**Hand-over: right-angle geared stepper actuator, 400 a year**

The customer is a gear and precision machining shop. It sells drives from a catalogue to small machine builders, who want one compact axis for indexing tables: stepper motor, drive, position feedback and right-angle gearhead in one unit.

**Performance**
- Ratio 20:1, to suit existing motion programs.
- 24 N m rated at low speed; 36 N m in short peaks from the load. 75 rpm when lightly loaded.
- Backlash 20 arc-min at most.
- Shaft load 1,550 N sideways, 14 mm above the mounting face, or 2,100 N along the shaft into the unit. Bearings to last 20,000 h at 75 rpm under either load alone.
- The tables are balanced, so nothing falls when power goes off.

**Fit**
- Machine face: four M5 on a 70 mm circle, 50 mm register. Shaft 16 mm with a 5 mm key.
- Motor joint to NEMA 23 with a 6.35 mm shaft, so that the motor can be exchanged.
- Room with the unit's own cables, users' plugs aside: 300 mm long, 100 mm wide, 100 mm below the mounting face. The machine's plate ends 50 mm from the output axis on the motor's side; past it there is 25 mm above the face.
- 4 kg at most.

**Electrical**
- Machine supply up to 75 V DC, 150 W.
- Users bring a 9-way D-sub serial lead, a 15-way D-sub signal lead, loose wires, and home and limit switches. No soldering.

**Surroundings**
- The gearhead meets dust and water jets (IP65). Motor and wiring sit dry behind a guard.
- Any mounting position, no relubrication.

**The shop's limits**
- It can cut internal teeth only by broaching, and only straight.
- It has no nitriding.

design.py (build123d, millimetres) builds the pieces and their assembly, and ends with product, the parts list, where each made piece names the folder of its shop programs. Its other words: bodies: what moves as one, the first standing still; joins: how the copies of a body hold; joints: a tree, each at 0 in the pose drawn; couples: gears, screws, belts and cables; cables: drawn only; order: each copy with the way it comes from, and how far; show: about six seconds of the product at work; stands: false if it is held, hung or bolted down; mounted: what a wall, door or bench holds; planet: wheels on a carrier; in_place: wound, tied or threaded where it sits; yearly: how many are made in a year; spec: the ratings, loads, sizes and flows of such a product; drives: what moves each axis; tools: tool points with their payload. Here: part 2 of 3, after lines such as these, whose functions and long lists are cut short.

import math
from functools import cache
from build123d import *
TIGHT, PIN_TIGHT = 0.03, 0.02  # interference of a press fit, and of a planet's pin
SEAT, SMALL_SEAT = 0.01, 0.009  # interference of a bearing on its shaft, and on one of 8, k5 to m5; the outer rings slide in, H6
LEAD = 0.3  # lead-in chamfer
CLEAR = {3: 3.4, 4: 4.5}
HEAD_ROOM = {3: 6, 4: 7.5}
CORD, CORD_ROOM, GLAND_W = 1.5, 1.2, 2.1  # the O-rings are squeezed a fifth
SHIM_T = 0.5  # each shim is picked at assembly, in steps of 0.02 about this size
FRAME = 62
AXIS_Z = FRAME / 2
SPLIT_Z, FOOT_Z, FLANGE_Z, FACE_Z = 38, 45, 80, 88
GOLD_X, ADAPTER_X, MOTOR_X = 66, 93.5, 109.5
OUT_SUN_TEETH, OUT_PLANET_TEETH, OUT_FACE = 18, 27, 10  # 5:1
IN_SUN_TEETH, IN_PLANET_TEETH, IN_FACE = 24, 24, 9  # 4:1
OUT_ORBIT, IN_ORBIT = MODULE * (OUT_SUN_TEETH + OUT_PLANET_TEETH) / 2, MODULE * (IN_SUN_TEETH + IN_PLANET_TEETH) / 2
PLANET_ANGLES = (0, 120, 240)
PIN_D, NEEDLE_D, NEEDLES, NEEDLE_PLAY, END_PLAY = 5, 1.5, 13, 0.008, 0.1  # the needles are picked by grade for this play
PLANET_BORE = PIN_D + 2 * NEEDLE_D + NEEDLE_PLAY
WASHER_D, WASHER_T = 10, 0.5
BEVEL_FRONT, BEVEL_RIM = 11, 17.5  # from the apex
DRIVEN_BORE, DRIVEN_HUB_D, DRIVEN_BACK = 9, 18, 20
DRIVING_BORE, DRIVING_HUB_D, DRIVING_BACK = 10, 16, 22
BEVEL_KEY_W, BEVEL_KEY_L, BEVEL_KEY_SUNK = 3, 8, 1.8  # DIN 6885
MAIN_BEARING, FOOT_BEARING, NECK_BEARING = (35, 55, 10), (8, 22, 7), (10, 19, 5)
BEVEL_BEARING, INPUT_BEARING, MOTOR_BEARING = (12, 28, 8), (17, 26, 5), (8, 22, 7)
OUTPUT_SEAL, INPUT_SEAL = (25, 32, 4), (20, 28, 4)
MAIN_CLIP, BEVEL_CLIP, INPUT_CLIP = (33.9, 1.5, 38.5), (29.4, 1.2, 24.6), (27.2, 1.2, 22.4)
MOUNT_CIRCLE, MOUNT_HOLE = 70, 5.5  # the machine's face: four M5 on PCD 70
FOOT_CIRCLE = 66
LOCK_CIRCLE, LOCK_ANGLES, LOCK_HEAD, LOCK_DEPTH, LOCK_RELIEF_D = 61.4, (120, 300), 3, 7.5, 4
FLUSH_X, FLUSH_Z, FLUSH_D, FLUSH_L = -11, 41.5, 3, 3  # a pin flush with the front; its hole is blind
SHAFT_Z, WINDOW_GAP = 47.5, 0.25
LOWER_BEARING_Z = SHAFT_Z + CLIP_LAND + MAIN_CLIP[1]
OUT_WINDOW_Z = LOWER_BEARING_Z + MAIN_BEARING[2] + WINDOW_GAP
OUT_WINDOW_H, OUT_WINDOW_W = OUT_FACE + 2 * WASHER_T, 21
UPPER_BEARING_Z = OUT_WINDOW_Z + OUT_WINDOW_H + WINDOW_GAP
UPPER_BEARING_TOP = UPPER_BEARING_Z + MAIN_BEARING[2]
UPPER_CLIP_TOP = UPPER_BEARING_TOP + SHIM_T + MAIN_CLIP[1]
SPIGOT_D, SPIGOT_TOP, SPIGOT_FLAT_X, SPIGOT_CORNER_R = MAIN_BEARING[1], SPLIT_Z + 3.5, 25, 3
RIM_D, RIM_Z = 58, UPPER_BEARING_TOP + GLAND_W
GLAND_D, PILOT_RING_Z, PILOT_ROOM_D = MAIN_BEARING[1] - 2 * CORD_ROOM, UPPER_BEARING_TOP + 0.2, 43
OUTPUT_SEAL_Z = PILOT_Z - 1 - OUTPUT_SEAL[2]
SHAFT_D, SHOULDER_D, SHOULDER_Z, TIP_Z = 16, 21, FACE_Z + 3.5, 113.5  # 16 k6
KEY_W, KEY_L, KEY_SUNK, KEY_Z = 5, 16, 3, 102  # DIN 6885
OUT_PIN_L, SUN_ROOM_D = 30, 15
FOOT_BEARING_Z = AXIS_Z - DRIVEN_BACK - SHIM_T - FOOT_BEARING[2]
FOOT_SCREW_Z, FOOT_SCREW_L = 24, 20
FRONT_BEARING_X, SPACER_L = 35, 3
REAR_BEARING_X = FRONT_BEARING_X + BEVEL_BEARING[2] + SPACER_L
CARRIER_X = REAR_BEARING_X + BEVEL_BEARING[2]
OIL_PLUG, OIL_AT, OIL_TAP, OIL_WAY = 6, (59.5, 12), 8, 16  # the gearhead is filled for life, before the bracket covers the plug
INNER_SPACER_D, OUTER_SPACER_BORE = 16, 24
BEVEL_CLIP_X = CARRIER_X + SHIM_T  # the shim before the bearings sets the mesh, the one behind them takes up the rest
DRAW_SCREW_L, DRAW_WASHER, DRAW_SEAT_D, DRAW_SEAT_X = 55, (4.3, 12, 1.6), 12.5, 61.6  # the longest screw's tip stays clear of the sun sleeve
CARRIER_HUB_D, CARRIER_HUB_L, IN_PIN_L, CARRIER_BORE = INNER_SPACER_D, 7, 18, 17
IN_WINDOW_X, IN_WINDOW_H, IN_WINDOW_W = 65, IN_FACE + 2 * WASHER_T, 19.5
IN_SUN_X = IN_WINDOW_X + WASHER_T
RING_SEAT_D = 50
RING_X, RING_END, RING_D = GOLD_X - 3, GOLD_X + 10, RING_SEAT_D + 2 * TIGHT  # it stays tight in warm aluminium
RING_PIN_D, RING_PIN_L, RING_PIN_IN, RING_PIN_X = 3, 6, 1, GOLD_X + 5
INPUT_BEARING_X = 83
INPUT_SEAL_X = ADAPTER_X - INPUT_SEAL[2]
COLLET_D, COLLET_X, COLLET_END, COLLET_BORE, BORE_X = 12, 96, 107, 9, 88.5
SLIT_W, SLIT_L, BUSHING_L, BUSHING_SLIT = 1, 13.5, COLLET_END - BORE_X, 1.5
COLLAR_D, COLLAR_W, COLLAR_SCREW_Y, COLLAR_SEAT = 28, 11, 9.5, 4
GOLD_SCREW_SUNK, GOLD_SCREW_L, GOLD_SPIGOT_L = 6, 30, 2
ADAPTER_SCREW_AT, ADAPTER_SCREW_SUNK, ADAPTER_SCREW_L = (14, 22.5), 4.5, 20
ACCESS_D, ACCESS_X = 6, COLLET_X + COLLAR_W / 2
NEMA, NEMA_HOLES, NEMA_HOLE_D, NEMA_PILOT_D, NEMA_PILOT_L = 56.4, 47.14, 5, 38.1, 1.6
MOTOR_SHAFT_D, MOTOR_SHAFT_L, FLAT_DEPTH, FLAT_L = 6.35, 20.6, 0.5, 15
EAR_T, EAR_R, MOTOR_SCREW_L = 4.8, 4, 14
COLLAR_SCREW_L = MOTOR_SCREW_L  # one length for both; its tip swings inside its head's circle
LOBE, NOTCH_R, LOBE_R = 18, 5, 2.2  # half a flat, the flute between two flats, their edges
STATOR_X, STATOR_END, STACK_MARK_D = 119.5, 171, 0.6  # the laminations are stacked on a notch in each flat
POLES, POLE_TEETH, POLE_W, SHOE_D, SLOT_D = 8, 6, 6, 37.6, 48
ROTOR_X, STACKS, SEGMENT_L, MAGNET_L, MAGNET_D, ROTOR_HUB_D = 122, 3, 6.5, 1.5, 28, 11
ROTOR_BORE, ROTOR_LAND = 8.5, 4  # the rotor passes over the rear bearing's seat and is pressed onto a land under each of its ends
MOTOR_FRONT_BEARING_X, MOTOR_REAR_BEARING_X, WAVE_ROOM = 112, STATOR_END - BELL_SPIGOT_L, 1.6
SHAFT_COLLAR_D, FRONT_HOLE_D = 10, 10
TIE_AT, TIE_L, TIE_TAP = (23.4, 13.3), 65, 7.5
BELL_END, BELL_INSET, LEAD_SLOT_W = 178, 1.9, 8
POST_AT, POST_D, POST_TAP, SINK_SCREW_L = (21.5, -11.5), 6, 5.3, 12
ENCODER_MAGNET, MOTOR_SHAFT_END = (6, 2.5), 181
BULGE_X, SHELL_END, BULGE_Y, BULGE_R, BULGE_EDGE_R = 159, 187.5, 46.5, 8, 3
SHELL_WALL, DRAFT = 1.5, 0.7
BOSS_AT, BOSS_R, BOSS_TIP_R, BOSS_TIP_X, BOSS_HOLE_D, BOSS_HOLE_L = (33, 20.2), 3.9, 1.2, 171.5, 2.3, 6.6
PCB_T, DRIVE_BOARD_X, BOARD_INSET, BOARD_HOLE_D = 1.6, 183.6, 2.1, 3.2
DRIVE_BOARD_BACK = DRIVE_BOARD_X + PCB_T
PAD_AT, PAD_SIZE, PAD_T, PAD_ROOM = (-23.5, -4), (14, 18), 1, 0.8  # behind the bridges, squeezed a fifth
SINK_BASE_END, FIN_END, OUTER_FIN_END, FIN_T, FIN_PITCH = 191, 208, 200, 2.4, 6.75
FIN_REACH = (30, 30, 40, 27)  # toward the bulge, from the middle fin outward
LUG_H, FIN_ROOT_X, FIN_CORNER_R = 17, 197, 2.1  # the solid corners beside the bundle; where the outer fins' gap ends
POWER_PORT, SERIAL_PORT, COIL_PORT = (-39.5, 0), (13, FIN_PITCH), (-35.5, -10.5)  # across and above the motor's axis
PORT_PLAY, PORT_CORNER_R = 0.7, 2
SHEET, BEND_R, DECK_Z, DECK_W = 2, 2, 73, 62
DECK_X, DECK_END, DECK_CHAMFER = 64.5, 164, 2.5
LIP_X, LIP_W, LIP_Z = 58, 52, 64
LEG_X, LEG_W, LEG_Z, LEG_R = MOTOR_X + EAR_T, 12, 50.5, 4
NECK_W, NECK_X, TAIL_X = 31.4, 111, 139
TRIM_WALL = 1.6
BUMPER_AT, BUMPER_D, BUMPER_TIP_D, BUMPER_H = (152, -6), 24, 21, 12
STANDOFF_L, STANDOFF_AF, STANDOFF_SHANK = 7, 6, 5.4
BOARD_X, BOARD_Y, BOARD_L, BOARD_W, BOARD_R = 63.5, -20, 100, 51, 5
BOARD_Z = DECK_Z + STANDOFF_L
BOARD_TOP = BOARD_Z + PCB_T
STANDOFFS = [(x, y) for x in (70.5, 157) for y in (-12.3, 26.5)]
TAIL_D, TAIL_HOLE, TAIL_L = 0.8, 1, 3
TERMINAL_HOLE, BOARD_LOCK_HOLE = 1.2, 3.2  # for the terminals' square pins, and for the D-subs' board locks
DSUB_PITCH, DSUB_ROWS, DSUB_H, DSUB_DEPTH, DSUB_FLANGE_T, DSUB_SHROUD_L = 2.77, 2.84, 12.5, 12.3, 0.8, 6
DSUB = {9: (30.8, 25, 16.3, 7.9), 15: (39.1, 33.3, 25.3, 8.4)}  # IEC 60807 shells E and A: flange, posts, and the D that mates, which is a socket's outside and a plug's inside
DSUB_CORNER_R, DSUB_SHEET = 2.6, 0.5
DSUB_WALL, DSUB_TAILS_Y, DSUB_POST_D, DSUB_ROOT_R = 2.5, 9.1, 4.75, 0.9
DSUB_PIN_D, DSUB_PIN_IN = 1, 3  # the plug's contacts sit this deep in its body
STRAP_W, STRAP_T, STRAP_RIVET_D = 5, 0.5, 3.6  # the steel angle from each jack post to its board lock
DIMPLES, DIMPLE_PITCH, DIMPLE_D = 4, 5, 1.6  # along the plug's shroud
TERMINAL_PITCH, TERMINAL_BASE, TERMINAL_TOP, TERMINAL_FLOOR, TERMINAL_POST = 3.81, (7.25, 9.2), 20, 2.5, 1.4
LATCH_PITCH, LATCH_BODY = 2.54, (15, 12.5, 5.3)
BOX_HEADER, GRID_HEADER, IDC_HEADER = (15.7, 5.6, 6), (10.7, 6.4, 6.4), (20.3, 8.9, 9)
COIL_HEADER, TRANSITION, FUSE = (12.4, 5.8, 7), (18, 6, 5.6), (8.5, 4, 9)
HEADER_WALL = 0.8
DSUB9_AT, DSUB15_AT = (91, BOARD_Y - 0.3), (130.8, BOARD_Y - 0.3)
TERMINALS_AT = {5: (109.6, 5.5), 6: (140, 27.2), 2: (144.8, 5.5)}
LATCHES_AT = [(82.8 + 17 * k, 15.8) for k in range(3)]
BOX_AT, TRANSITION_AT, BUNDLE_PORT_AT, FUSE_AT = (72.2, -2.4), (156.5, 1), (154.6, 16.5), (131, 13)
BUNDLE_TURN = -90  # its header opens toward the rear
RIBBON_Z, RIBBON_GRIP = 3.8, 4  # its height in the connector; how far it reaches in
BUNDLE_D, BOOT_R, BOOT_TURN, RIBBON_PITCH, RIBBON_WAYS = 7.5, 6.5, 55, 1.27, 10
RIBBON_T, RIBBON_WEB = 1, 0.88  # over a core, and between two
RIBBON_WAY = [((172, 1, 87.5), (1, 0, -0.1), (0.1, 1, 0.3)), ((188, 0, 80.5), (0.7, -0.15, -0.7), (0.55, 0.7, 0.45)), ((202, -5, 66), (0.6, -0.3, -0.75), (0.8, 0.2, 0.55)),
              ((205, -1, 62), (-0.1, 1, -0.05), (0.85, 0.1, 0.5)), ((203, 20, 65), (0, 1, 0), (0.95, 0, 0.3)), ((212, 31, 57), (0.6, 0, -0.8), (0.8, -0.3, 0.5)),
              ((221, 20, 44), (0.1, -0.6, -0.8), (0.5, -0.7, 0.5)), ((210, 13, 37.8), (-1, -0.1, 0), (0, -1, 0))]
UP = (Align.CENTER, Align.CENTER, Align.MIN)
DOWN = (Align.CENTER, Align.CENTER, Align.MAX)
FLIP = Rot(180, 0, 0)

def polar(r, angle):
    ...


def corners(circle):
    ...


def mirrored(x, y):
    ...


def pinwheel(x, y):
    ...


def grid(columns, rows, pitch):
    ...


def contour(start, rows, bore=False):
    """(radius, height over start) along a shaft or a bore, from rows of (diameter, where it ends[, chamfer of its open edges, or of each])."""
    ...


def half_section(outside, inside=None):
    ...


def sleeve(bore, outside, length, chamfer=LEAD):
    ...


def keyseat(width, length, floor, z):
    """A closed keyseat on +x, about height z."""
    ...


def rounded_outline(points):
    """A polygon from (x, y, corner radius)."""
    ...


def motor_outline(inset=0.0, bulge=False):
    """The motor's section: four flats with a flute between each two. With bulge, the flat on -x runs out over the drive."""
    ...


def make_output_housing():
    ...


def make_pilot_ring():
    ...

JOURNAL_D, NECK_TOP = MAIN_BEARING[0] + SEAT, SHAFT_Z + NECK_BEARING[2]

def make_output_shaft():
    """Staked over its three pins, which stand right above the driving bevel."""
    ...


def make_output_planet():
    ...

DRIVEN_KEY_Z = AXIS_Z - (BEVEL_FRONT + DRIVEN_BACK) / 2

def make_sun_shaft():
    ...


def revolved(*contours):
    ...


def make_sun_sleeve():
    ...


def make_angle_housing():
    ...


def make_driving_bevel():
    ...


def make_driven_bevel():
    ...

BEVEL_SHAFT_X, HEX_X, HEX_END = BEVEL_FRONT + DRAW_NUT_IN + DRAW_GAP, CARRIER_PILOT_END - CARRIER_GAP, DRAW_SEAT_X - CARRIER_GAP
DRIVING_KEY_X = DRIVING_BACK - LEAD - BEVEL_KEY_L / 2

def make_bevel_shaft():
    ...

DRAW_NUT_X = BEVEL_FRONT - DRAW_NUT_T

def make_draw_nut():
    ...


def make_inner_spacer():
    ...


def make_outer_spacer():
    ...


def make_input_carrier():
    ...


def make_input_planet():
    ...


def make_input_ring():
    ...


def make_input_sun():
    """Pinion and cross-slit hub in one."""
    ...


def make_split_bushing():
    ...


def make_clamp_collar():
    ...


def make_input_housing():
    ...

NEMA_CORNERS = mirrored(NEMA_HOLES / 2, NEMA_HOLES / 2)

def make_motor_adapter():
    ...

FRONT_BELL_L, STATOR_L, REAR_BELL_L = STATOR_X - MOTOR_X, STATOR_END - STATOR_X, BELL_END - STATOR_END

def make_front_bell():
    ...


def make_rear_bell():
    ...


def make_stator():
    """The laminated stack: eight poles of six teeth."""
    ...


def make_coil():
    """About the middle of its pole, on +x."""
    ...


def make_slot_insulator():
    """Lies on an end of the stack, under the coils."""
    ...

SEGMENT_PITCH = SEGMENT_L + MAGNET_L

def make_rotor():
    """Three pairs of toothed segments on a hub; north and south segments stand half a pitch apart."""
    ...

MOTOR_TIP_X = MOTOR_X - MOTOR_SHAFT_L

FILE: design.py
MOTOR_SHAFT = (contour(MOTOR_TIP_X, [(MOTOR_SHAFT_D, MOTOR_FRONT_BEARING_X - 0.5, 0.4), (MOTOR_BEARING[0] + SMALL_SEAT, MOTOR_FRONT_BEARING_X + MOTOR_BEARING[2]),
                                     (SHAFT_COLLAR_D, ROTOR_X, 0.2), (ROTOR_BORE + TIGHT, ROTOR_X + ROTOR_LAND), (MOTOR_BEARING[0], MOTOR_REAR_BEARING_X - ROTOR_LAND),
                                     (ROTOR_BORE + TIGHT, MOTOR_REAR_BEARING_X), (MOTOR_BEARING[0] + SMALL_SEAT, MOTOR_SHAFT_END)]),
               contour(MOTOR_TIP_X, [(0, MOTOR_SHAFT_END - ENCODER_MAGNET[1]), (ENCODER_MAGNET[0] + 0.05, MOTOR_SHAFT_END, 0)], bore=True))


def make_motor_shaft():
    with BuildPart() as shaft:
        revolve(half_section(*MOTOR_SHAFT), Axis.Z)
        with Locations((0, MOTOR_SHAFT_D / 2 - FLAT_DEPTH)):
            Box(MOTOR_SHAFT_D, 1, FLAT_L, align=(Align.CENTER, Align.MIN, Align.MIN), mode=Mode.SUBTRACT)
    return shaft.part


# ======== Drive

BOSSES = [(-BOSS_AT[0], way * BOSS_AT[1]) for way in (1, -1)]
SHELL_L, BULGE_L = SHELL_END - STATOR_END, SHELL_END - BULGE_X


@cache
def shell_body(wall=0.0):
    """The shell's outside, or with wall the room in it; the rim lies on z = 0 and the motor toward -z."""
    slope = math.tan(math.radians(DRAFT))
    length, side = BULGE_L - wall, NEMA / 2 + 0.2 + wall
    with BuildPart() as cup:
        inset = wall + SHELL_L * slope
        section = rounded_outline([(inset - BULGE_Y, inset - LOBE, BULGE_R - inset), (-side, inset - LOBE, 0), (-side, LOBE - inset, 0), (inset - BULGE_Y, LOBE - inset, BULGE_R - inset)])
        extrude(Pos(0, 0, -SHELL_L) * section, length - SHELL_L, dir=(0, 0, -1), taper=DRAFT)
        front = cup.edges().group_by(Axis.Z)[0]
        fillet(front - front.sort_by(Axis.X)[-1:], BULGE_EDGE_R - wall)
    with BuildPart() as body:
        extrude(motor_outline(wall, True), SHELL_L, dir=(0, 0, -1), taper=DRAFT)
        add(cup.part)
        if not wall:
            for x, y in BOSSES:
                for depth, r in ((0, BOSS_R), (BOSS_HOLE_L + 0.5, BOSS_R - 1.1)):
                    with BuildSketch(Plane.XY.offset(-depth)):
                        with Locations((x, y)):
                            Circle(r)
                with BuildSketch(Plane.XY.offset(BOSS_TIP_X - SHELL_END)):
                    with Locations((x, math.copysign(LOBE - BOSS_TIP_R - 0.4, y))):
                        Circle(BOSS_TIP_R)
                loft(ruled=True)
    return body.part


def boss_pins():
    with BuildPart() as pins:
        with Locations(BOSSES):
            Cone(BOSS_HOLE_D / 2 - 0.08, BOSS_HOLE_D / 2, BOSS_HOLE_L, align=DOWN)
    return pins.part


def make_drive_shell():
    with BuildPart() as shell:
        add(shell_body())
        add(shell_body(SHELL_WALL), mode=Mode.SUBTRACT)
        add(boss_pins(), mode=Mode.SUBTRACT)
    return shell.part


def sink_outline():
    with BuildSketch() as base:
        add(motor_outline(0.0, True))
        for x, y in BOSSES:
            with Locations((x, y)):
                Circle(BOSS_R)
            with Locations(((x - LOBE) / 2, math.copysign(LOBE, y))):
                Rectangle(-x - LOBE + 1, 2 * (3 * FIN_PITCH + FIN_T / 2 - LOBE))
        offset(amount=PORT_CORNER_R + 0.2)
        offset(amount=-PORT_CORNER_R - 0.2)
    return base.sketch


def port_windows():
    """Where the two headers on the drive board's back pass the heat sink."""
    with BuildSketch() as holes:
        with Locations((POWER_PORT[0] + GRID_HEADER[1] / 2 + PORT_PLAY, POWER_PORT[1])):
            RectangleRounded(3 * GRID_HEADER[1], GRID_HEADER[0] + 2 * PORT_PLAY, PORT_CORNER_R, align=(Align.MAX, Align.CENTER))
        with Locations(SERIAL_PORT):
            RectangleRounded(IDC_HEADER[0] + 2 * PORT_PLAY, IDC_HEADER[1] + 2 * PORT_PLAY, PORT_CORNER_R)
    return holes.sketch


def fins_sketch(rows):
    with BuildSketch() as fins:
        for k in rows:
            reach = FIN_REACH[abs(k)] if abs(k) < len(FIN_REACH) else NEMA / 2
            with Locations((-reach, k * FIN_PITCH)):
                Rectangle(reach + NEMA, FIN_T, align=(Align.MIN, Align.CENTER))
        if 0 in rows:
            for way in (1, -1):
                with Locations((-FIN_REACH[2], way * (2 * FIN_PITCH + LUG_H - FIN_T / 2) / 2)):
                    Rectangle(FIN_REACH[2] - FIN_REACH[3] + FIN_T, LUG_H - 2 * FIN_PITCH + FIN_T / 2, align=(Align.MIN, Align.CENTER))
                with Locations((-FIN_REACH[3], way * 2.5 * FIN_PITCH)):
                    Rectangle(FIN_T, FIN_PITCH, align=(Align.MIN, Align.CENTER))
        add(sink_outline(), mode=Mode.INTERSECT)
        if 0 in rows:
            fillet([v for v in fins.vertices() if -FIN_REACH[3] - 0.1 < v.X < FIN_T - FIN_REACH[3] + 0.1 and abs(v.Y) < 3 * FIN_PITCH], FIN_CORNER_R)
    return fins.sketch


def outer_gaps():
    """The shallow gaps behind the two outer fins."""
    with BuildSketch() as gaps:
        with Locations([(0, way * 3.5 * FIN_PITCH) for way in (1, -1)]):
            Rectangle(NEMA, FIN_PITCH - FIN_T)
        add(sink_outline(), mode=Mode.INTERSECT)
    return gaps.sketch


def pad_outline():
    with BuildSketch() as pad:
        with Locations(PAD_AT):
            RectangleRounded(*PAD_SIZE, 2)
    return pad.sketch


def make_heat_sink():
    base, gap = SINK_BASE_END - SHELL_END, SHELL_END - DRIVE_BOARD_BACK
    with BuildPart() as sink:
        extrude(sink_outline(), base, dir=(0, 0, 1))
        extrude(fins_sketch(range(-3, 4)), FIN_END - SHELL_END, dir=(0, 0, 1))
        extrude(fins_sketch((-4, 4)), OUTER_FIN_END - SHELL_END, dir=(0, 0, 1))
        extrude(outer_gaps(), FIN_ROOT_X - SHELL_END, dir=(0, 0, 1))
        extrude(pad_outline(), gap - PAD_ROOM, dir=(0, 0, -1))
        with Locations(pinwheel(*POST_AT)):
            Cylinder(POST_D / 2, gap, align=DOWN)
            Hole(CLEAR[3] / 2)
            with Locations((0, 0, base)):
                Cylinder(HEAD_ROOM[4] / 2, FIN_END - SINK_BASE_END, align=UP, mode=Mode.SUBTRACT)
        with Locations(BOSSES):
            Hole(BOARD_HOLE_D / 2)
        extrude(port_windows(), FIN_END - SHELL_END, dir=(0, 0, 1), mode=Mode.SUBTRACT)
    return sink.part


def make_thermal_pad():
    with BuildPart() as pad:
        extrude(pad_outline(), PAD_T)
    return pad.part


def placed(points, at, turn=0):
    return [tuple((Pos(at) * Rot(0, 0, turn) * Pos(p)).position)[:2] for p in points]


def facing_motor(point):
    """A place across and above the motor's axis, as it lies on the drive board, whose parts face the motor."""
    return -point[0], point[1]


# Each header's pins from 1 on; pin 1 is at the lower left, looking into the header with its keyway down
DRIVE_PINS = {"power": [facing_motor(p) for p in placed(grid(4, 2, 2), POWER_PORT, 90)], "serial": [facing_motor(p) for p in placed(grid(5, 2, 2.54), SERIAL_PORT)],
              "coils": placed(grid(4, 1, 2.5), facing_motor(COIL_PORT), 180)}
DRIVE_HOLES = [facing_motor(p) for p in pinwheel(*POST_AT)]


def drive_board_outline():
    return Rot(0, 0, 180) * motor_outline(BOARD_INSET, True)


def make_drive_board():
    with BuildPart() as board:
        extrude(drive_board_outline(), PCB_T, dir=(0, 0, 1))
        with Locations(DRIVE_HOLES):
            Hole(BOARD_HOLE_D / 2)
        with Locations(sum(DRIVE_PINS.values(), [])):
            Hole(TAIL_HOLE / 2)
    return board.part


# ======== Bracket and breakout board

LIP_BEND_X, LEG_BEND_X, BEND_Z = LIP_X + SHEET + BEND_R, LEG_X - BEND_R, DECK_Z - SHEET - BEND_R
LEG_HOLE_Y, LEG_HOLE_Z = NEMA_HOLES / 2, AXIS_Z + NEMA_HOLES / 2


def deck_half():
    """Half the deck's outline, y positive: (x, y, corner radius) from the lip's bend to the leg's, and from there to the tail."""
    side, leg = DECK_W / 2, DECK_W / 2 - LEG_W
    return ([(LIP_BEND_X, LIP_W / 2, 0), (DECK_X, LIP_W / 2, 0), (DECK_X, side - DECK_CHAMFER, 0), (DECK_X + DECK_CHAMFER, side, 0), (LEG_BEND_X, side, 0)],
            [(LEG_BEND_X, leg, 0), (NECK_X, leg, 1), (NECK_X, NECK_W / 2, 1), (TAIL_X, NECK_W / 2, 1), (TAIL_X, side, 0.5), (DECK_END, side, 0.5)])


def flange_section(bend_x, way, bottom):
    """A bend from the deck down to bottom, toward -x or +x."""
    with BuildSketch(Plane.XZ) as section:
        with Locations((bend_x, BEND_Z - DECK_Z + SHEET)):
            Circle(BEND_R + SHEET)
            Circle(BEND_R, mode=Mode.SUBTRACT)
            Rectangle(2 * DECK_W, DECK_W, align=(Align.MIN if way > 0 else Align.MAX, Align.MIN), mode=Mode.INTERSECT)
            with Locations((way * (BEND_R + SHEET / 2), 0)):
                Rectangle(SHEET, BEND_Z - bottom, align=(Align.CENTER, Align.MAX))
    return section.sketch


def make_bracket():
    """The deck's underside lies on z = 0."""
    half, under = sum(deck_half(), []), DECK_Z - SHEET
    with BuildPart() as bracket:
        extrude(rounded_outline([(x, -y, r) for x, y, r in half] + half[::-1]), SHEET, dir=(0, 0, 1))
        extrude(flange_section(LIP_BEND_X, -1, LIP_Z), LIP_W / 2, both=True)
        for way in (1, -1):
            extrude(Pos(0, way * (DECK_W - LEG_W) / 2) * flange_section(LEG_BEND_X, 1, LEG_Z), LEG_W / 2, both=True)
        fillet(bracket.edges().filter_by(Axis.X).group_by(Axis.Z)[0].sort_by(Axis.Y)[1:3], LEG_R)
        with Locations(STANDOFFS):
            Hole(STANDOFF_SHANK / 2)
        with Locations([Plane.YZ.offset(LEG_X) * Pos(way * LEG_HOLE_Y, LEG_HOLE_Z - under) for way in (1, -1)]):
            Cylinder(CLEAR[4] / 2, SHEET, align=UP, mode=Mode.SUBTRACT)
    return bracket.part


def trim_section():
    """A U that grips the lip and stands on the angle housing."""
    out, slot, floor, top = SHEET / 2 + TRIM_WALL, SHEET / 2 - 0.1, LIP_Z - FRAME, BEND_Z - FRAME
    half = [(out - 0.8, 0), (out, 0.8), (out, top - 1.5), (slot + 0.5, top), (slot, top), (slot, floor)]
    return half + [(-x, z) for x, z in half[::-1]]


def make_edge_trim():
    with BuildPart() as trim:
        with BuildSketch():
            Polygon(*trim_section(), align=None)
        extrude(amount=LIP_W)
    return trim.part


def dsub_contacts(ways, socket=False):
    """From pin 1 on: across the face, and the row, 1 being the long, upper one. A plug counts from the left of its face, a socket from the right."""
    return [((k - (n - 1) / 2) * DSUB_PITCH * (-1 if socket else 1), row) for n, row in ((ways // 2 + 1, 1), (ways // 2, -1)) for k in range(n)]


def dsub_tails(ways, socket):
    return [(x, DSUB_TAILS_Y + row * DSUB_ROWS / 2) for x, row in dsub_contacts(ways, socket)]


def board_locks(ways):
    return [(way * DSUB[ways][1] / 2, DSUB_TAILS_Y) for way in (-1, 1)]


# The ribbon's first core leaves on +y, and after its fold meets pin 1 of the drive's header on -y
BREAKOUT_PINS = {"serial": placed(dsub_tails(9, True), DSUB9_AT), "machine": placed(dsub_tails(15, False), DSUB15_AT),
                 **{f"switch {k + 1}": placed(grid(5, 1, LATCH_PITCH), at) for k, at in enumerate(LATCHES_AT)},
                 "service": placed(grid(5, 2, 2), BOX_AT), "ribbon": placed(grid(5, 2, 2.54), TRANSITION_AT, -90),
                 "bundle": placed(grid(4, 2, 2), BUNDLE_PORT_AT, BUNDLE_TURN), "fuse": placed(grid(2, 1, 5.08), FUSE_AT)}
TERMINAL_PINS = {n: placed(grid(n, 1, TERMINAL_PITCH), at) for n, at in TERMINALS_AT.items()}
BOARD_LOCKS = {9: placed(board_locks(9), DSUB9_AT), 15: placed(board_locks(15), DSUB15_AT)}


def breakout_outline():
    with BuildSketch() as outline:
        with Locations((BOARD_X, BOARD_Y)):
            RectangleRounded(BOARD_L, BOARD_W, BOARD_R, align=(Align.MIN, Align.MIN))
    return outline.sketch


def make_breakout_board():
    with BuildPart() as board:
        extrude(breakout_outline(), PCB_T)
        with Locations(STANDOFFS):
            Hole(BOARD_HOLE_D / 2)
        for pins, d in ((BREAKOUT_PINS, TAIL_HOLE), (TERMINAL_PINS, TERMINAL_HOLE), (BOARD_LOCKS, BOARD_LOCK_HOLE)):
            with Locations(sum(pins.values(), [])):
                Hole(d / 2)
    return board.part


# ======== Bought parts

def cap_screw(size, length):
    head, key = {3: (5.5, 2.5), 4: (7, 3)}[size]
    with BuildPart() as screw:
        revolve(half_section([(size * 0.38, -length), (size / 2, size * 0.12 - length), (size / 2, 0), (head / 2, 0), (head / 2, size * 0.9), (head / 2 - size / 10, size)]), Axis.Z)
        with BuildSketch(Plane.XY.offset(size)):
            RegularPolygon(key / 2, 6, major_radius=False)
        extrude(amount=-0.55 * size, mode=Mode.SUBTRACT)
    return screw.part


def pan_screw(size, length):
    head, height = 5.6, 2.4
    with BuildPart() as screw:
        Cylinder(head / 2, height, align=UP)
        fillet(screw.edges().group_by(Axis.Z)[-1], 1.3)
        Cylinder(size / 2, length, align=DOWN)
        chamfer(screw.edges().group_by(Axis.Z)[0], 0.35)
        with Locations((0, 0, height)):
            Box(3, 0.7, 1.3, align=DOWN, mode=Mode.SUBTRACT)
            Box(0.7, 3, 1.3, align=DOWN, mode=Mode.SUBTRACT)
    return screw.part


def make_oil_plug():
    with BuildPart() as plug:
        Cylinder(OIL_PLUG / 2, OIL_PLUG, align=DOWN)
        chamfer(plug.edges().group_by(Axis.Z)[0], 0.7)
        with BuildSketch():
            RegularPolygon(3 / 2, 6, major_radius=False)
        extrude(amount=-2.4, mode=Mode.SUBTRACT)
    return plug.part


def ring(bore, outside, length):
    return revolved(*sleeve(bore, outside, length, 0))


def dowel(d, length):
    return revolved(contour(0, [(d, length, d / 10)]))


def balls_of(bore, outside, width):
    """The radius of a bearing's pitch circle, and of its balls."""
    return (bore + outside) / 4, min(0.145 * (outside - bore), 0.32 * width)


@cache
def inner_ring(bore, outside, width):
    """With the balls."""
    pitch, ball = balls_of(bore, outside, width)
    with BuildPart() as race:
        revolve(half_section(contour(0, [(bore + 0.3 * (outside - bore), width, 0)]), contour(0, [(bore, width)], bore=True)), Axis.Z)
        with Locations((0, 0, width / 2)):
            with PolarLocations(pitch, int(2 * pitch / ball)):
                Sphere(ball, rotation=(0, 0, 90))
    return race.part


@cache
def outer_ring(bore, outside, width):
    pitch, ball = balls_of(bore, outside, width)
    with BuildPart() as race:
        revolve(half_section(contour(0, [(outside, width)]), contour(0, [(outside - 0.3 * (outside - bore), width, 0)], bore=True)), Axis.Z)
        with Locations((0, 0, width / 2)):
            Torus(pitch, ball + 0.02, mode=Mode.SUBTRACT)
    return race.part


def lip_seal(bore, outside, width):
    """Its open side, toward the oil, lies on z = 0."""
    r, rim = bore / 2, outside / 2
    return revolved([(r + 1.3, 0.3), (r + 1.3, width - 1), (rim - 1, width - 1), (rim - 1, 0), (rim, 0), (rim, width - LEAD), (rim - LEAD, width)],
                    [(r + 0.4, 0.3), (r, 0.9), (r, 1.2), (r + 0.4, 2), (r + 0.4, width)])


def circlip(groove, thickness, edge):
    inside, outside = sorted((groove, edge))
    gap = inside / (4 if groove > edge else 8)  # a clip for a bore closes on its way in
    with BuildPart() as clip:
        Cylinder(outside / 2, thickness, align=UP)
        Hole(inside / 2)
        Box(outside, gap, thickness, align=(Align.MAX, Align.CENTER, Align.MIN), mode=Mode.SUBTRACT)
    return clip.part


def o_ring(bore):
    with BuildPart() as seal:
        Torus((bore + CORD) / 2, CORD / 2)
    return seal.part


def key(width, length):
    """Its underside lies on x = 0, its length along z."""
    with BuildPart() as feather:
        extrude(keyseat(width, length, 0, 0), width)
        chamfer(feather.edges().group_by(Axis.X)[-1] + feather.edges().group_by(Axis.X)[0], width / 20)
    return feather.part


def needle_set(face):
    orbit = (PIN_D + PLANET_BORE) / 4
    with BuildPart() as needles:
        with BuildSketch():
            Circle(orbit + 0.15)
            Circle(orbit - 0.15, mode=Mode.SUBTRACT)
            with PolarLocations(orbit, NEEDLES):
                Circle(NEEDLE_D / 2)
        extrude(amount=face - 2 * END_PLAY)
    return needles.part


def make_wave_washer():
    """Drawn a little higher than its room, so that it presses."""
    height, t, span = WAVE_ROOM + 0.3, 0.25, MOTOR_BEARING[1] / 2
    crests = [(span * k / 2, (height - t) * (k % 2)) for k in range(-2, 3)]
    with BuildPart() as washer:
        with BuildSketch(Plane.XZ):
            Polygon(*crests, *[(x, z + t) for x, z in crests[::-1]], align=None)
        extrude(amount=span, both=True)
        Cylinder(span - 0.2, 4, mode=Mode.INTERSECT)
        Hole(span - 3)
    return washer.part


def make_access_plug():
    return revolved([(ACCESS_D / 2 - 0.5, -5), (ACCESS_D / 2 + 0.15, -4), (ACCESS_D / 2 + 0.15, 0), (ACCESS_D / 2 + 1, 0), (ACCESS_D / 2 + 0.7, 0.8)])


def make_bumper():
    with BuildPart() as bumper:
        Cone(BUMPER_TIP_D / 2, BUMPER_D / 2, BUMPER_H, align=DOWN)
        fillet(bumper.edges().group_by(Axis.Z)[0], 2)
    return bumper.part


def make_standoff():
    with BuildPart() as standoff:
        with BuildSketch():
            RegularPolygon(STANDOFF_AF / 2, 6, major_radius=False)
        extrude(amount=STANDOFF_L)
        Cylinder((STANDOFF_SHANK + TIGHT) / 2, SHEET - 0.1, align=DOWN)
        Hole(3 / 2)
    return standoff.part


def tails(points):
    with BuildPart() as pins:
        with Locations(points):
            Cylinder(TAIL_D / 2, TAIL_L, align=DOWN)
    return pins.part


def dee(ways, grow):
    """The D on the face of a D-sub, grown all round from the one that mates; its width holds over the round corners."""
    width, height = (size + 2 * grow for size in DSUB[ways][2:])
    r, slant = DSUB_CORNER_R + grow, math.radians(10)
    top = width / 2 + r * (math.tan(math.pi / 4 + slant / 2) - 1)
    bottom = top - height * math.tan(slant)
    return Plane.XZ * Pos(0, DSUB_H / 2) * rounded_outline([(x, y, r) for x, y in ((-bottom, -height / 2), (bottom, -height / 2), (top, height / 2), (-top, height / 2))])


def shroud_inside(ways, socket):
    return Pos(0, DSUB_FLANGE_T) * dee(ways, -DSUB_SHEET if socket else 0)


def dsub_shell(ways, socket):
    """Flange, shroud, jack posts and board locks; the face lies on y = 0 and looks toward -y."""
    flange, posts, _, height = DSUB[ways]
    centres, back = [(way * posts / 2, DSUB_H / 2) for way in (1, -1)], DSUB_FLANGE_T + DSUB_WALL
    with BuildPart() as shell:
        with BuildSketch(Plane.XZ):
            RectangleRounded(flange, DSUB_H, 1, align=(Align.CENTER, Align.MIN))
        extrude(amount=-DSUB_FLANGE_T)
        extrude(dee(ways, 0 if socket else DSUB_SHEET), DSUB_SHROUD_L, dir=(0, -1, 0))
        fillet(shell.faces().filter_by(Plane.XZ).sort_by(Axis.Y)[1].inner_wires()[0].edges(), DSUB_ROOT_R)
        extrude(shroud_inside(ways, socket), 2 * DSUB_SHROUD_L, dir=(0, -1, 0), mode=Mode.SUBTRACT)
        if not socket:
            with Locations([(x, -DSUB_SHROUD_L * 0.6, (DSUB_H + height) / 2 + DSUB_SHEET) for x, _ in grid(DIMPLES, 1, DIMPLE_PITCH)]):
                Cone(DIMPLE_D / 4, DIMPLE_D / 2, 0.25, align=DOWN, mode=Mode.SUBTRACT)
        with BuildSketch(Plane.XZ):
            with Locations(centres):
                if socket:
                    RegularPolygon(DSUB_POST_D / 2, 6, major_radius=False)
                else:
                    Circle(DSUB_POST_D / 2 - 0.3)
                Circle(2.6 / 2, mode=Mode.SUBTRACT)
        extrude(amount=DSUB_SHROUD_L - 0.3)
        extrude(dsub_rivets(ways), back + 2 * STRAP_T, dir=(0, 1, 0))
        with Locations([(x, back, DSUB_WALL) for x, _ in centres]):
            Box(STRAP_W, STRAP_T, DSUB_H / 2, align=(Align.CENTER, Align.MIN, Align.MIN))
            Box(STRAP_W, DSUB_TAILS_Y + STRAP_W / 2 - back, STRAP_T, align=(Align.CENTER, Align.MIN, Align.MIN))
        with Locations([(x, y, DSUB_WALL) for x, y in board_locks(ways)]):
            Cylinder((BOARD_LOCK_HOLE - 0.1) / 2, DSUB_WALL + TAIL_L, align=DOWN)
    return shell.part


def dsub_rivets(ways):
    with BuildSketch(Plane.XZ) as rivets:
        with Locations([(x, DSUB_H / 2) for x, _ in board_locks(ways)]):
            Circle(STRAP_RIVET_D / 2)
    return rivets.sketch


def dsub_face(ways):
    return [(x, DSUB_H / 2 + row * DSUB_ROWS / 2) for x, row in dsub_contacts(ways)]


def dsub_body(ways, socket):
    flange, _, shroud, _ = DSUB[ways]
    with BuildPart() as body:
        with Locations((0, DSUB_FLANGE_T)):
            Box(flange, DSUB_WALL, DSUB_H, align=(Align.CENTER, Align.MIN, Align.MIN))
            Box(flange, DSUB_DEPTH - DSUB_FLANGE_T, DSUB_WALL, align=(Align.CENTER, Align.MIN, Align.MIN))
            Box(shroud + 2, DSUB_DEPTH - DSUB_FLANGE_T, DSUB_H - 2, align=(Align.CENTER, Align.MIN, Align.MIN))
        extrude(shroud_inside(ways, socket), DSUB_FLANGE_T + (DSUB_SHROUD_L + 0.2 if socket else 0), dir=(0, -1, 0))
        if socket:
            with BuildSketch(Plane.XZ.offset(1)):
                with Locations(dsub_face(ways)):
                    Circle(0.65)
            extrude(amount=DSUB_SHROUD_L, mode=Mode.SUBTRACT)
        else:
            with BuildSketch(Plane.XZ):
                with Locations(dsub_face(ways)):
                    Circle(DSUB_PIN_D / 2)
            extrude(amount=-DSUB_PIN_IN, mode=Mode.SUBTRACT)
        extrude(dsub_rivets(ways), DSUB_DEPTH, dir=(0, 1, 0), mode=Mode.SUBTRACT)
        with Locations(board_locks(ways)):
            Hole((BOARD_LOCK_HOLE - 0.1) / 2)
        add(tails(dsub_tails(ways, socket)))
    return body.part


def make_dsub_pin():
    with BuildPart() as pin:
        Cylinder(DSUB_PIN_D / 2, DSUB_SHROUD_L - 0.6, align=UP)
        Cylinder(DSUB_PIN_D / 2, DSUB_PIN_IN, align=DOWN)
        chamfer(pin.edges().group_by(Axis.Z)[-1], 0.2)
    return pin.part


def header(size, pins):
    """An upright box header with its keyway on -y."""
    with BuildPart() as box:
        Box(*size, align=UP)
        with Locations((0, 0, 1.5)):
            Box(size[0] - 2 * HEADER_WALL, size[1] - 2 * HEADER_WALL, size[2], align=UP, mode=Mode.SUBTRACT)
            Box(3.6, size[1], size[2], align=(Align.CENTER, Align.MAX, Align.MIN), mode=Mode.SUBTRACT)
        add(tails(pins))
    return box.part

def plug(size, height):
    """The keyed plug for that header, as it sits in it."""
    with BuildPart() as body:
        with Locations((0, 0, 1.5)):
            Box(size[0] - 2 * HEADER_WALL, size[1] - 2 * HEADER_WALL + TIGHT, height - 1.5, align=UP)
            Box(3.4, size[1] / 2, height - 1.5, align=(Align.CENTER, Align.MAX, Align.MIN))
    return body.part


def make_service_pins():
    with BuildPart() as pins:
        with Locations((0, 0, 1.5)):
            Box(8.6, 2.6, 0.2, align=UP)
            with Locations(grid(5, 2, 2)):
                Box(0.5, 0.5, BOX_HEADER[2] - 1.7, align=UP)
    return pins.part


GRID_PLUG_L, IDC_PLUG_L, COIL_PLUG_L = 9, 13, 9.8


def make_elbow_plug():
    """The bundle's plug at the motor, with the boot that turns it upward."""
    with BuildPart() as boot:
        with BuildSketch():
            Circle(BUNDLE_D / 2 + 0.3)
        revolve(axis=Axis((BOOT_R, 0, 0), (0, 1, 0)), revolution_arc=90)
        Sphere(BUNDLE_D / 2 + 0.2)
    with BuildPart() as body:
        add(plug(GRID_HEADER, GRID_PLUG_L))
        with Locations(boot_start()):
            add(boot.part)
        add(header(GRID_HEADER, grid(4, 2, 2)), mode=Mode.SUBTRACT)
        add(plug(GRID_HEADER, GRID_PLUG_L))
    return body.part


def boot_start():
    return Pos(0, 0, GRID_PLUG_L) * Rot(-BOOT_TURN, 0, 0)


def make_bundle_header():
    """Lies on the board, open toward +y."""
    w, h, length = GRID_HEADER
    with BuildPart() as box:
        with Locations((0, -1.8)):
            Box(w, length + 2.5, h, align=(Align.CENTER, Align.MIN, Align.MIN))
        with Locations(bundle_seat()):
            with Locations((0, 0, 1.5)):
                Box(w - 2 * HEADER_WALL, h - 2 * HEADER_WALL, length, align=UP, mode=Mode.SUBTRACT)
                Box(3.6, h, length, align=(Align.CENTER, Align.MAX, Align.MIN), mode=Mode.SUBTRACT)
        add(tails(grid(4, 2, 2)))
    return box.part


def bundle_seat():
    return Pos(0, 0.7, GRID_HEADER[1] / 2) * Rot(-90, 0, 0)


def block(size, pins):
    with BuildPart() as body:
        Box(*size, align=UP)
        chamfer(body.edges().group_by(Axis.Z)[-1], 0.6)
        add(tails(pins))
    return body.part


@cache
def ribbon_section():
    """Ten cores side by side, each a rib on both faces."""
    half, middles = RIBBON_PITCH / 2, [x for x, _ in grid(RIBBON_WAYS, 1, RIBBON_PITCH)]
    with BuildSketch() as flat:
        with BuildLine():
            for way in (1, -1):
                for x in middles:
                    ThreePointArc((x - half, way * RIBBON_WEB / 2), (x, way * RIBBON_T / 2), (x + half, way * RIBBON_WEB / 2))
                Line(*[(way * RIBBON_WAYS * half, side * RIBBON_WEB / 2) for side in (1, -1)])
        make_face()
    return flat.sketch


def ribbon_ends():
    """Where the ribbon leaves the board's connector and where it enters the motor's plug: z along it, x across it."""
    return (Plane((TRANSITION_AT[0] + TRANSITION[1] / 2, TRANSITION_AT[1], BOARD_TOP + RIBBON_Z), x_dir=(0, 1, 0), z_dir=(1, 0, 0)),
            Plane((DRIVE_BOARD_BACK + IDC_PLUG_L, SERIAL_PORT[0], AXIS_Z + SERIAL_PORT[1]), x_dir=(0, -1, 0), z_dir=(-1, 0, 0)))


@cache
def ribbon_frames():
    """Over the motor, through a fold, and down behind the heat sink."""
    start, end = ribbon_ends()
    stations = [(start.origin, start.z_dir, start.x_dir), *[tuple(map(Vector, row)) for row in RIBBON_WAY], (end.origin, end.z_dir, end.x_dir)]
    frames = []
    for (a, leaving, across), (b, arriving, across_next) in zip(stations, stations[1:]):
        run = Spline(a, b, tangents=(leaving, arriving))
        for t in (0, 0.25, 0.5, 0.75):
            ahead, side = run % t, across.normalized() * (1 - t) + across_next.normalized() * t
            frames.append(Plane(run @ t, x_dir=side - ahead * side.dot(ahead), z_dir=ahead).location)
    return frames + [end.location]


def make_ribbon():
    frames = ribbon_frames()
    with BuildPart() as ribbon:
        for part in range(0, len(frames) - 1, 4):
            loft([frame * ribbon_section().face() for frame in frames[part:part + 5]])
        for frame, way in ((frames[0], -1), (frames[-1], 1)):
            extrude(frame * ribbon_section().face(), way * RIBBON_GRIP)
    return ribbon.part


def make_ribbon_connector():
    with BuildPart() as body:
        add(block(TRANSITION, grid(5, 2, 2.54)))
        extrude(Plane.XZ.offset(TRANSITION[1] / 2) * Pos(0, RIBBON_Z) * ribbon_section(), -RIBBON_GRIP, mode=Mode.SUBTRACT)
    return body.part


def make_ribbon_plug():
    with BuildPart() as body:
        add(plug(IDC_HEADER, IDC_PLUG_L))
        extrude(Pos(0, 0, IDC_PLUG_L) * Rot(0, 0, 180) * ribbon_section(), -RIBBON_GRIP, mode=Mode.SUBTRACT)
    return body.part


def terminal_header(ways):
    depth, height = TERMINAL_BASE
    with BuildPart() as base:
        Box(ways * TERMINAL_PITCH + 1.4, depth, height, align=UP)
        with Locations((0, 0, TERMINAL_FLOOR)):
            Box(ways * TERMINAL_PITCH - 0.2, depth - 2, height, align=UP, mode=Mode.SUBTRACT)
        with Locations(grid(ways, 1, TERMINAL_PITCH)):
            Box(TAIL_D, TAIL_D, height, align=UP, mode=Mode.SUBTRACT)
    return base.part


def make_terminal_pin():
    with BuildPart() as pin:
        with Locations((0, 0, TERMINAL_FLOOR)):
            Box(TERMINAL_POST, TERMINAL_POST, TERMINAL_BASE[1] - TERMINAL_FLOOR - 1, align=UP)
            Box(TAIL_D, TAIL_D, TERMINAL_FLOOR + TAIL_L, align=DOWN)
    return pin.part


def terminal_plug(ways):
    """Wires enter from above; the screws face +y."""
    (depth, seat), top, width = TERMINAL_BASE, TERMINAL_TOP, ways * TERMINAL_PITCH + 0.8
    with BuildPart() as body:
        with BuildSketch(Plane.YZ):
            Polygon((-5.9, seat), (5.1, seat), (5.1, top - 6.5), (3.8, top - 6), (1.8, top - 1), (2.3, top - 0.8), (2.3, top), (-6, top), (-6, top - 0.8), (-5.4, top - 1),
                    (-5.4, seat + 1.8), (-5.9, seat + 1.5), align=None)
        extrude(amount=width / 2, both=True)
        with Locations((0, 0, TERMINAL_FLOOR)):
            Box(ways * TERMINAL_PITCH - 0.2, depth - 2 + TIGHT, seat - TERMINAL_FLOOR, align=UP)
        with Locations(grid(ways, 1, TERMINAL_PITCH)):
            Box(TERMINAL_POST, TERMINAL_POST, seat, align=UP, mode=Mode.SUBTRACT)
            with Locations((0, -1.8, top)):
                Box(2.6, 3.4, 6, align=DOWN, mode=Mode.SUBTRACT)
            with Locations((0, -5.9, seat)):
                Box(1.2, 1.6, 1.2, align=UP, mode=Mode.SUBTRACT)
            with Locations(Pos(0, 1.2, top - 4) * Rot(-90, 0, 0)):
                Cylinder(1.3, 5, align=UP, mode=Mode.SUBTRACT)
    return body.part


def make_latch_header():
    """Lies on the board behind its row of pins, open toward +y, with the latch's window and bridge on top."""
    w, length, h = LATCH_BODY
    with BuildPart() as body:
        with Locations((0, 1.2)):
            Box(w, length, h, align=(Align.CENTER, Align.MIN, Align.MIN))
        with BuildSketch(Plane.XZ.offset(-1.2 - length)):
            with Locations((0, h)):
                Trapezoid(8.4, 1.7, 60, align=(Align.CENTER, Align.MIN))
        extrude(amount=2.5)
        with Locations((0, 4.2, HEADER_WALL)):
            Box(w - 2 * HEADER_WALL, length, h - 2 * HEADER_WALL, align=(Align.CENTER, Align.MIN, Align.MIN), mode=Mode.SUBTRACT)
            Box(4.6, length, h + 0.8 - HEADER_WALL, align=(Align.CENTER, Align.MIN, Align.MIN), mode=Mode.SUBTRACT)
    return body.part


def make_latch_pin():
    """With its fillet of solder."""
    rise = LATCH_BODY[2] / 2 + 0.4
    with BuildPart() as pin:
        Cylinder(TAIL_D / 2, rise, align=UP)
        Cylinder(TAIL_D / 2, TAIL_L, align=DOWN)
        Cone(0.85, TAIL_D / 2, 0.9, align=UP)
        with Locations((0, -TAIL_D / 2 - 0.05, rise)):
            Box(TAIL_D + 0.1, 1.2 + TAIL_D / 2 + 0.05, TAIL_D, align=(Align.CENTER, Align.MIN, Align.CENTER))
    return pin.part


# ======== Places

def upright(z, turn=0):
    return Pos(0, 0, z) * Rot(0, 0, turn)


def level(x, turn=0):
    """On the motor's axis: the piece's z points to +x, its x to +y."""
    return Plane((x, 0, AXIS_Z), x_dir=(0, 1, 0), z_dir=(1, 0, 0)).location * Rot(0, 0, turn)


def on_board(at, turn=0):
    return Pos(*at, BOARD_TOP) * Rot(0, 0, turn)


def orbit(stage, radius, lift):
    return [stage * Rot(0, 0, a) * Pos(radius, 0, lift) for a in PLANET_ANGLES]


OUT_STAGE, IN_STAGE = upright(OUT_WINDOW_Z), level(IN_WINDOW_X)
PLANET_LIFT = WASHER_T + END_PLAY / 2
SUN_TURN = 180 / IN_SUN_TEETH
POWER_PLACE = level(DRIVE_BOARD_BACK) * Pos(POWER_PORT) * Rot(0, 0, 90)
SERIAL_PLACE = level(DRIVE_BOARD_BACK) * Pos(SERIAL_PORT)
COIL_PLACE = level(DRIVE_BOARD_X) * Pos(COIL_PORT) * FLIP
BUNDLE_PLACE = on_board(BUNDLE_PORT_AT, BUNDLE_TURN)

if __name__ == "__main__":
    out_planet, in_planet, out_needles, in_needles = make_output_planet(), make_input_planet(), needle_set(OUT_FACE), needle_set(IN_FACE)
    thrust_washer, out_pin, in_pin = ring(PIN_D + 0.1, WASHER_D, WASHER_T), dowel(PIN_D, OUT_PIN_L), dowel(PIN_D, IN_PIN_L)
    bevel_key, coil, insulator = key(BEVEL_KEY_W, BEVEL_KEY_L), make_coil(), make_slot_insulator()
    latch_header, latch_pin, dsub_pin, terminal_pin, standoff = make_latch_header(), make_latch_pin(), make_dsub_pin(), make_terminal_pin(), make_standoff()
    assembly = Compound(children=[
        Location() * make_angle_housing(),  # Angle housing-1
        upright(SPLIT_Z) * make_output_housing(),  # Output housing-1
        *[Pos(x, y, FOOT_SCREW_Z) * FLIP * cap_screw(4, FOOT_SCREW_L) for x, y in corners(FOOT_CIRCLE)],  # Foot screw
        Pos(FLUSH_X, -FRAME / 2, FLUSH_Z) * Rot(-90, 0, 0) * dowel(FLUSH_D, FLUSH_L),  # Flush pin-1
        Pos(*OIL_AT, FRAME) * make_oil_plug(),  # Oil plug-1
        upright(SPLIT_Z + CORD_ROOM / 2) * o_ring(SPIGOT_D),  # Foot O-ring-1
        upright(RIM_Z - GLAND_W / 2) * o_ring(GLAND_D + CORD_ROOM - CORD),  # Pilot O-ring-1
        level(GOLD_X + CORD_ROOM / 2) * o_ring(RING_SEAT_D),  # Input O-ring-1
        upright(PILOT_RING_Z) * make_pilot_ring(),  # Pilot ring-1
        *[Pos(*polar(LOCK_CIRCLE / 2, a), FACE_Z - LOCK_HEAD) * cap_screw(3, 6) for a in LOCK_ANGLES],  # Lock screw
        upright(OUTPUT_SEAL_Z) * lip_seal(*OUTPUT_SEAL),  # Output seal-1
        *[upright(z - MAIN_CLIP[1]) * circlip(*MAIN_CLIP) for z in (LOWER_BEARING_Z, UPPER_CLIP_TOP)],  # Main circlip
        upright(UPPER_BEARING_TOP) * ring(MAIN_BEARING[0] + 0.1, MAIN_BEARING[0] + 5, SHIM_T),  # Preload shim-1
        *[upright(z) * outer_ring(*MAIN_BEARING) for z in (LOWER_BEARING_Z, UPPER_BEARING_Z)],  # Main bearing outer
        *[upright(z) * inner_ring(*MAIN_BEARING) for z in (LOWER_BEARING_Z, UPPER_BEARING_Z)],  # Main bearing inner
        upright(SHAFT_Z) * make_output_shaft(),  # Output shaft-1
        Pos(SHAFT_D / 2 - KEY_SUNK, 0, KEY_Z) * key(KEY_W, KEY_L),  # Output key-1
        *[place * out_planet for place in orbit(OUT_STAGE, OUT_ORBIT, PLANET_LIFT)],  # Output planet
        *[place * out_needles for place in orbit(OUT_STAGE, OUT_ORBIT, PLANET_LIFT)],  # Output needles
        *[place * out_pin for place in orbit(upright(SHAFT_Z), OUT_ORBIT, 0)],  # Output pin
        *[place * thrust_washer for lift in (0, OUT_WINDOW_H - WASHER_T) for place in orbit(OUT_STAGE, OUT_ORBIT, lift)],  # Thrust washer
        upright(FOOT_BEARING_Z) * make_sun_shaft(),  # Sun shaft-1
        upright(AXIS_Z - BEVEL_FRONT) * make_sun_sleeve(),  # Sun sleeve-1
        upright(SHAFT_Z) * outer_ring(*NECK_BEARING),  # Neck bearing outer-1
        upright(SHAFT_Z) * inner_ring(*NECK_BEARING),  # Neck bearing inner-1
        upright(NECK_TOP) * ring(SUN_ROOM_D, NECK_BEARING[1] - 0.1, SHIM_T),  # End play shim-1
        upright(FOOT_BEARING_Z) * outer_ring(*FOOT_BEARING),  # Foot bearing outer-1
        upright(FOOT_BEARING_Z) * inner_ring(*FOOT_BEARING),  # Foot bearing inner-1
        upright(FOOT_BEARING_Z + FOOT_BEARING[2]) * ring(FOOT_BEARING[0] + 0.1, 12, SHIM_T),  # Sun shaft shim-1
        upright(AXIS_Z) * FLIP * make_driven_bevel(),  # Driven bevel-1
        level(0) * make_driving_bevel(),  # Driving bevel-1
        upright(DRIVEN_KEY_Z) * Pos(DRIVEN_BORE / 2 - BEVEL_KEY_SUNK, 0) * bevel_key,  # Bevel key-1
        level(DRIVING_KEY_X) * Pos(DRIVING_BORE / 2 - BEVEL_KEY_SUNK, 0) * bevel_key,  # Bevel key-2
        level(BEVEL_SHAFT_X) * make_bevel_shaft(),  # Bevel shaft-1
        *[level(x - SHIM_T) * ring(OUTER_SPACER_BORE, BEVEL_BEARING[1] - 0.1, SHIM_T) for x in (FRONT_BEARING_X, BEVEL_CLIP_X)],  # Bevel shaft shim
        *[level(x) * outer_ring(*BEVEL_BEARING) for x in (FRONT_BEARING_X, REAR_BEARING_X)],  # Bevel bearing outer
        *[level(x) * inner_ring(*BEVEL_BEARING) for x in (FRONT_BEARING_X, REAR_BEARING_X)],  # Bevel bearing inner
        level(REAR_BEARING_X - SPACER_L) * make_inner_spacer(),  # Inner spacer-1
        level(REAR_BEARING_X - SPACER_L) * make_outer_spacer(),  # Outer spacer-1
        level(DRAW_NUT_X) * make_draw_nut(),  # Draw nut-1
        level(DRAW_SEAT_X) * ring(*DRAW_WASHER),  # Draw washer-1
        level(DRAW_SEAT_X + DRAW_WASHER[2]) * cap_screw(4, DRAW_SCREW_L),  # Draw screw-1
        level(BEVEL_CLIP_X) * circlip(*BEVEL_CLIP),  # Bevel circlip-1
        level(CARRIER_X) * make_input_carrier(),  # Input carrier-1
        *[place * in_planet for place in orbit(IN_STAGE, IN_ORBIT, PLANET_LIFT)],  # Input planet
        *[place * in_needles for place in orbit(IN_STAGE, IN_ORBIT, PLANET_LIFT)],  # Input needles
        *[place * in_pin for place in orbit(level(CARRIER_X), IN_ORBIT, CARRIER_HUB_L)],  # Input pin
        *[place * thrust_washer for lift in (0, IN_WINDOW_H - WASHER_T) for place in orbit(IN_STAGE, IN_ORBIT, lift)],  # Thrust washer
        level(GOLD_X) * make_input_housing(),  # Input housing-1
        *[level(ADAPTER_X - GOLD_SCREW_SUNK) * Pos(p) * cap_screw(4, GOLD_SCREW_L) for p in corners(MOUNT_CIRCLE)],  # Housing screw
        level(RING_X) * make_input_ring(),  # Input ring-1
        Pos(RING_PIN_X, 0, AXIS_Z - RING_SEAT_D / 2 + RING_PIN_IN - RING_PIN_L) * dowel(RING_PIN_D, RING_PIN_L),  # Ring pin-1
        level(INPUT_BEARING_X) * outer_ring(*INPUT_BEARING),  # Input bearing outer-1
        level(INPUT_BEARING_X) * inner_ring(*INPUT_BEARING),  # Input bearing inner-1
        level(INPUT_BEARING_X - INPUT_CLIP[1]) * circlip(*INPUT_CLIP),  # Input circlip-1
        level(INPUT_SEAL_X) * lip_seal(*INPUT_SEAL),  # Input seal-1
        level(IN_SUN_X, SUN_TURN) * make_input_sun(),  # Input sun-1
        level(COLLET_END - BUSHING_L) * make_split_bushing(),  # Split bushing-1
        level(COLLET_X) * make_clamp_collar(),  # Clamp collar-1
        level(ACCESS_X) * Pos(COLLAR_SEAT, COLLAR_SCREW_Y) * Rot(0, 90, 0) * cap_screw(4, COLLAR_SCREW_L),  # Collar screw-1
        level(ADAPTER_X) * make_motor_adapter(),  # Motor adapter-1
        *[level(MOTOR_X - ADAPTER_SCREW_SUNK) * Pos(p) * cap_screw(4, ADAPTER_SCREW_L) for p in mirrored(*ADAPTER_SCREW_AT)],  # Adapter screw
        level(ACCESS_X) * Pos(FRAME / 2, COLLAR_SCREW_Y) * Rot(0, 90, 0) * make_access_plug(),  # Access plug-1
        level(MOTOR_X) * make_front_bell(),  # Front bell-1
        *[level(LEG_X + SHEET * (y > 0)) * Pos(x, y) * cap_screw(4, MOTOR_SCREW_L) for x, y in NEMA_CORNERS],  # Motor screw
        level(STATOR_X) * make_stator(),  # Stator-1
        *[level(STATOR_X + STATOR_L / 2, 360 * k / POLES) * coil for k in range(POLES)],  # Coil
        *[place * insulator for place in (level(STATOR_X) * FLIP, level(STATOR_END))],  # Slot insulator
        level(MOTOR_TIP_X) * make_motor_shaft(),  # Motor shaft-1
        level(ROTOR_X) * make_rotor(),  # Rotor-1
        *[level(ROTOR_X + SEGMENT_L + 2 * k * SEGMENT_PITCH) * ring(ROTOR_HUB_D, MAGNET_D, MAGNET_L) for k in range(STACKS)],  # Rotor magnet
        *[level(x) * outer_ring(*MOTOR_BEARING) for x in (MOTOR_FRONT_BEARING_X, MOTOR_REAR_BEARING_X)],  # Motor bearing outer
        *[level(x) * inner_ring(*MOTOR_BEARING) for x in (MOTOR_FRONT_BEARING_X, MOTOR_REAR_BEARING_X)],  # Motor bearing inner
        level(MOTOR_FRONT_BEARING_X - WAVE_ROOM) * make_wave_washer(),  # Wave washer-1
        level(MOTOR_SHAFT_END - ENCODER_MAGNET[1]) * revolved(contour(0, [(*ENCODER_MAGNET, 0)])),  # Encoder magnet-1
        level(STATOR_END) * make_rear_bell(),  # Rear bell-1
        *[level(BELL_END) * Pos(p) * cap_screw(3, TIE_L) for p in pinwheel(*TIE_AT)],  # Tie screw
        level(SHELL_END) * make_drive_shell(),  # Drive shell-1
        level(DRIVE_BOARD_BACK) * Rot(0, 180, 0) * make_drive_board(),  # Drive board-1
        POWER_PLACE * header(GRID_HEADER, grid(4, 2, 2)),  # Power header-1
        POWER_PLACE * make_elbow_plug(),  # Elbow plug-1
        SERIAL_PLACE * header(IDC_HEADER, grid(5, 2, 2.54)),  # Serial header-1
        SERIAL_PLACE * make_ribbon_plug(),  # Ribbon plug-1
        COIL_PLACE * header(COIL_HEADER, grid(4, 1, 2.5)),  # Coil header-1
        COIL_PLACE * plug(COIL_HEADER, COIL_PLUG_L),  # Coil plug-1
        level(DRIVE_BOARD_BACK) * make_thermal_pad(),  # Thermal pad-1
        level(SHELL_END) * make_heat_sink(),  # Heat sink-1
        *[level(SINK_BASE_END) * Pos(p) * cap_screw(3, SINK_SCREW_L) for p in pinwheel(*POST_AT)],  # Sink screw
        *[level(SINK_BASE_END) * Pos(p) * pan_screw(2.9, 9.5) for p in BOSSES],  # Shell screw
        upright(DECK_Z - SHEET) * make_bracket(),  # Bracket-1
        Pos(LIP_X + SHEET / 2, LIP_W / 2, FRAME) * Rot(90, 0, 0) * make_edge_trim(),  # Edge trim-1
        Pos(*BUMPER_AT, DECK_Z - SHEET) * make_bumper(),  # Bumper-1
        *[Pos(*p, DECK_Z) * standoff for p in STANDOFFS],  # Standoff
        upright(BOARD_Z) * make_breakout_board(),  # Breakout board-1
        *[on_board(p) * ring(3.2, 7, 0.5) for p in STANDOFFS],  # Board washer
        *[on_board(p) * Pos(0, 0, 0.5) * pan_screw(3, 8) for p in STANDOFFS],  # Board screw
        on_board(DSUB9_AT) * dsub_shell(9, True),  # Serial socket shell-1
        on_board(DSUB9_AT) * dsub_body(9, True),  # Serial socket body-1
        on_board(DSUB15_AT) * dsub_shell(15, False),  # Machine plug shell-1
        on_board(DSUB15_AT) * dsub_body(15, False),  # Machine plug body-1
        *[on_board(DSUB15_AT) * Pos(x, 0, z) * Rot(90, 0, 0) * dsub_pin for x, z in dsub_face(15)],  # Machine plug pin
        on_board(TERMINALS_AT[5]) * terminal_header(5),  # Input terminal header-1
        *[on_board(at) * terminal_pin for at in TERMINAL_PINS[5]],  # Input terminal pin
        on_board(TERMINALS_AT[5]) * terminal_plug(5),  # Input terminal plug-1
        on_board(TERMINALS_AT[6]) * terminal_header(6),  # Signal terminal header-1
        *[on_board(at) * terminal_pin for at in TERMINAL_PINS[6]],  # Signal terminal pin
        on_board(TERMINALS_AT[6]) * terminal_plug(6),  # Signal terminal plug-1
        on_board(TERMINALS_AT[2]) * terminal_header(2),  # Supply terminal header-1
        *[on_board(at) * terminal_pin for at in TERMINAL_PINS[2]],  # Supply terminal pin
        on_board(TERMINALS_AT[2]) * terminal_plug(2),  # Supply terminal plug-1
        *[on_board(at) * latch_header for at in LATCHES_AT],  # Latching header
        *[on_board(at) * latch_pin for n in (1, 2, 3) for at in BREAKOUT_PINS[f"switch {n}"]],  # Latching header pin
        on_board(BOX_AT) * header(BOX_HEADER, grid(5, 2, 2)),  # Service header-1
        on_board(BOX_AT) * make_service_pins(),  # Service header pins-1
        on_board(TRANSITION_AT, 90) * make_ribbon_connector(),  # Ribbon connector-1
        BUNDLE_PLACE * make_bundle_header(),  # Bundle header-1
        BUNDLE_PLACE * bundle_seat() * plug(GRID_HEADER, GRID_PLUG_L),  # Bundle plug-1
        Location() * make_ribbon(),  # Ribbon-1
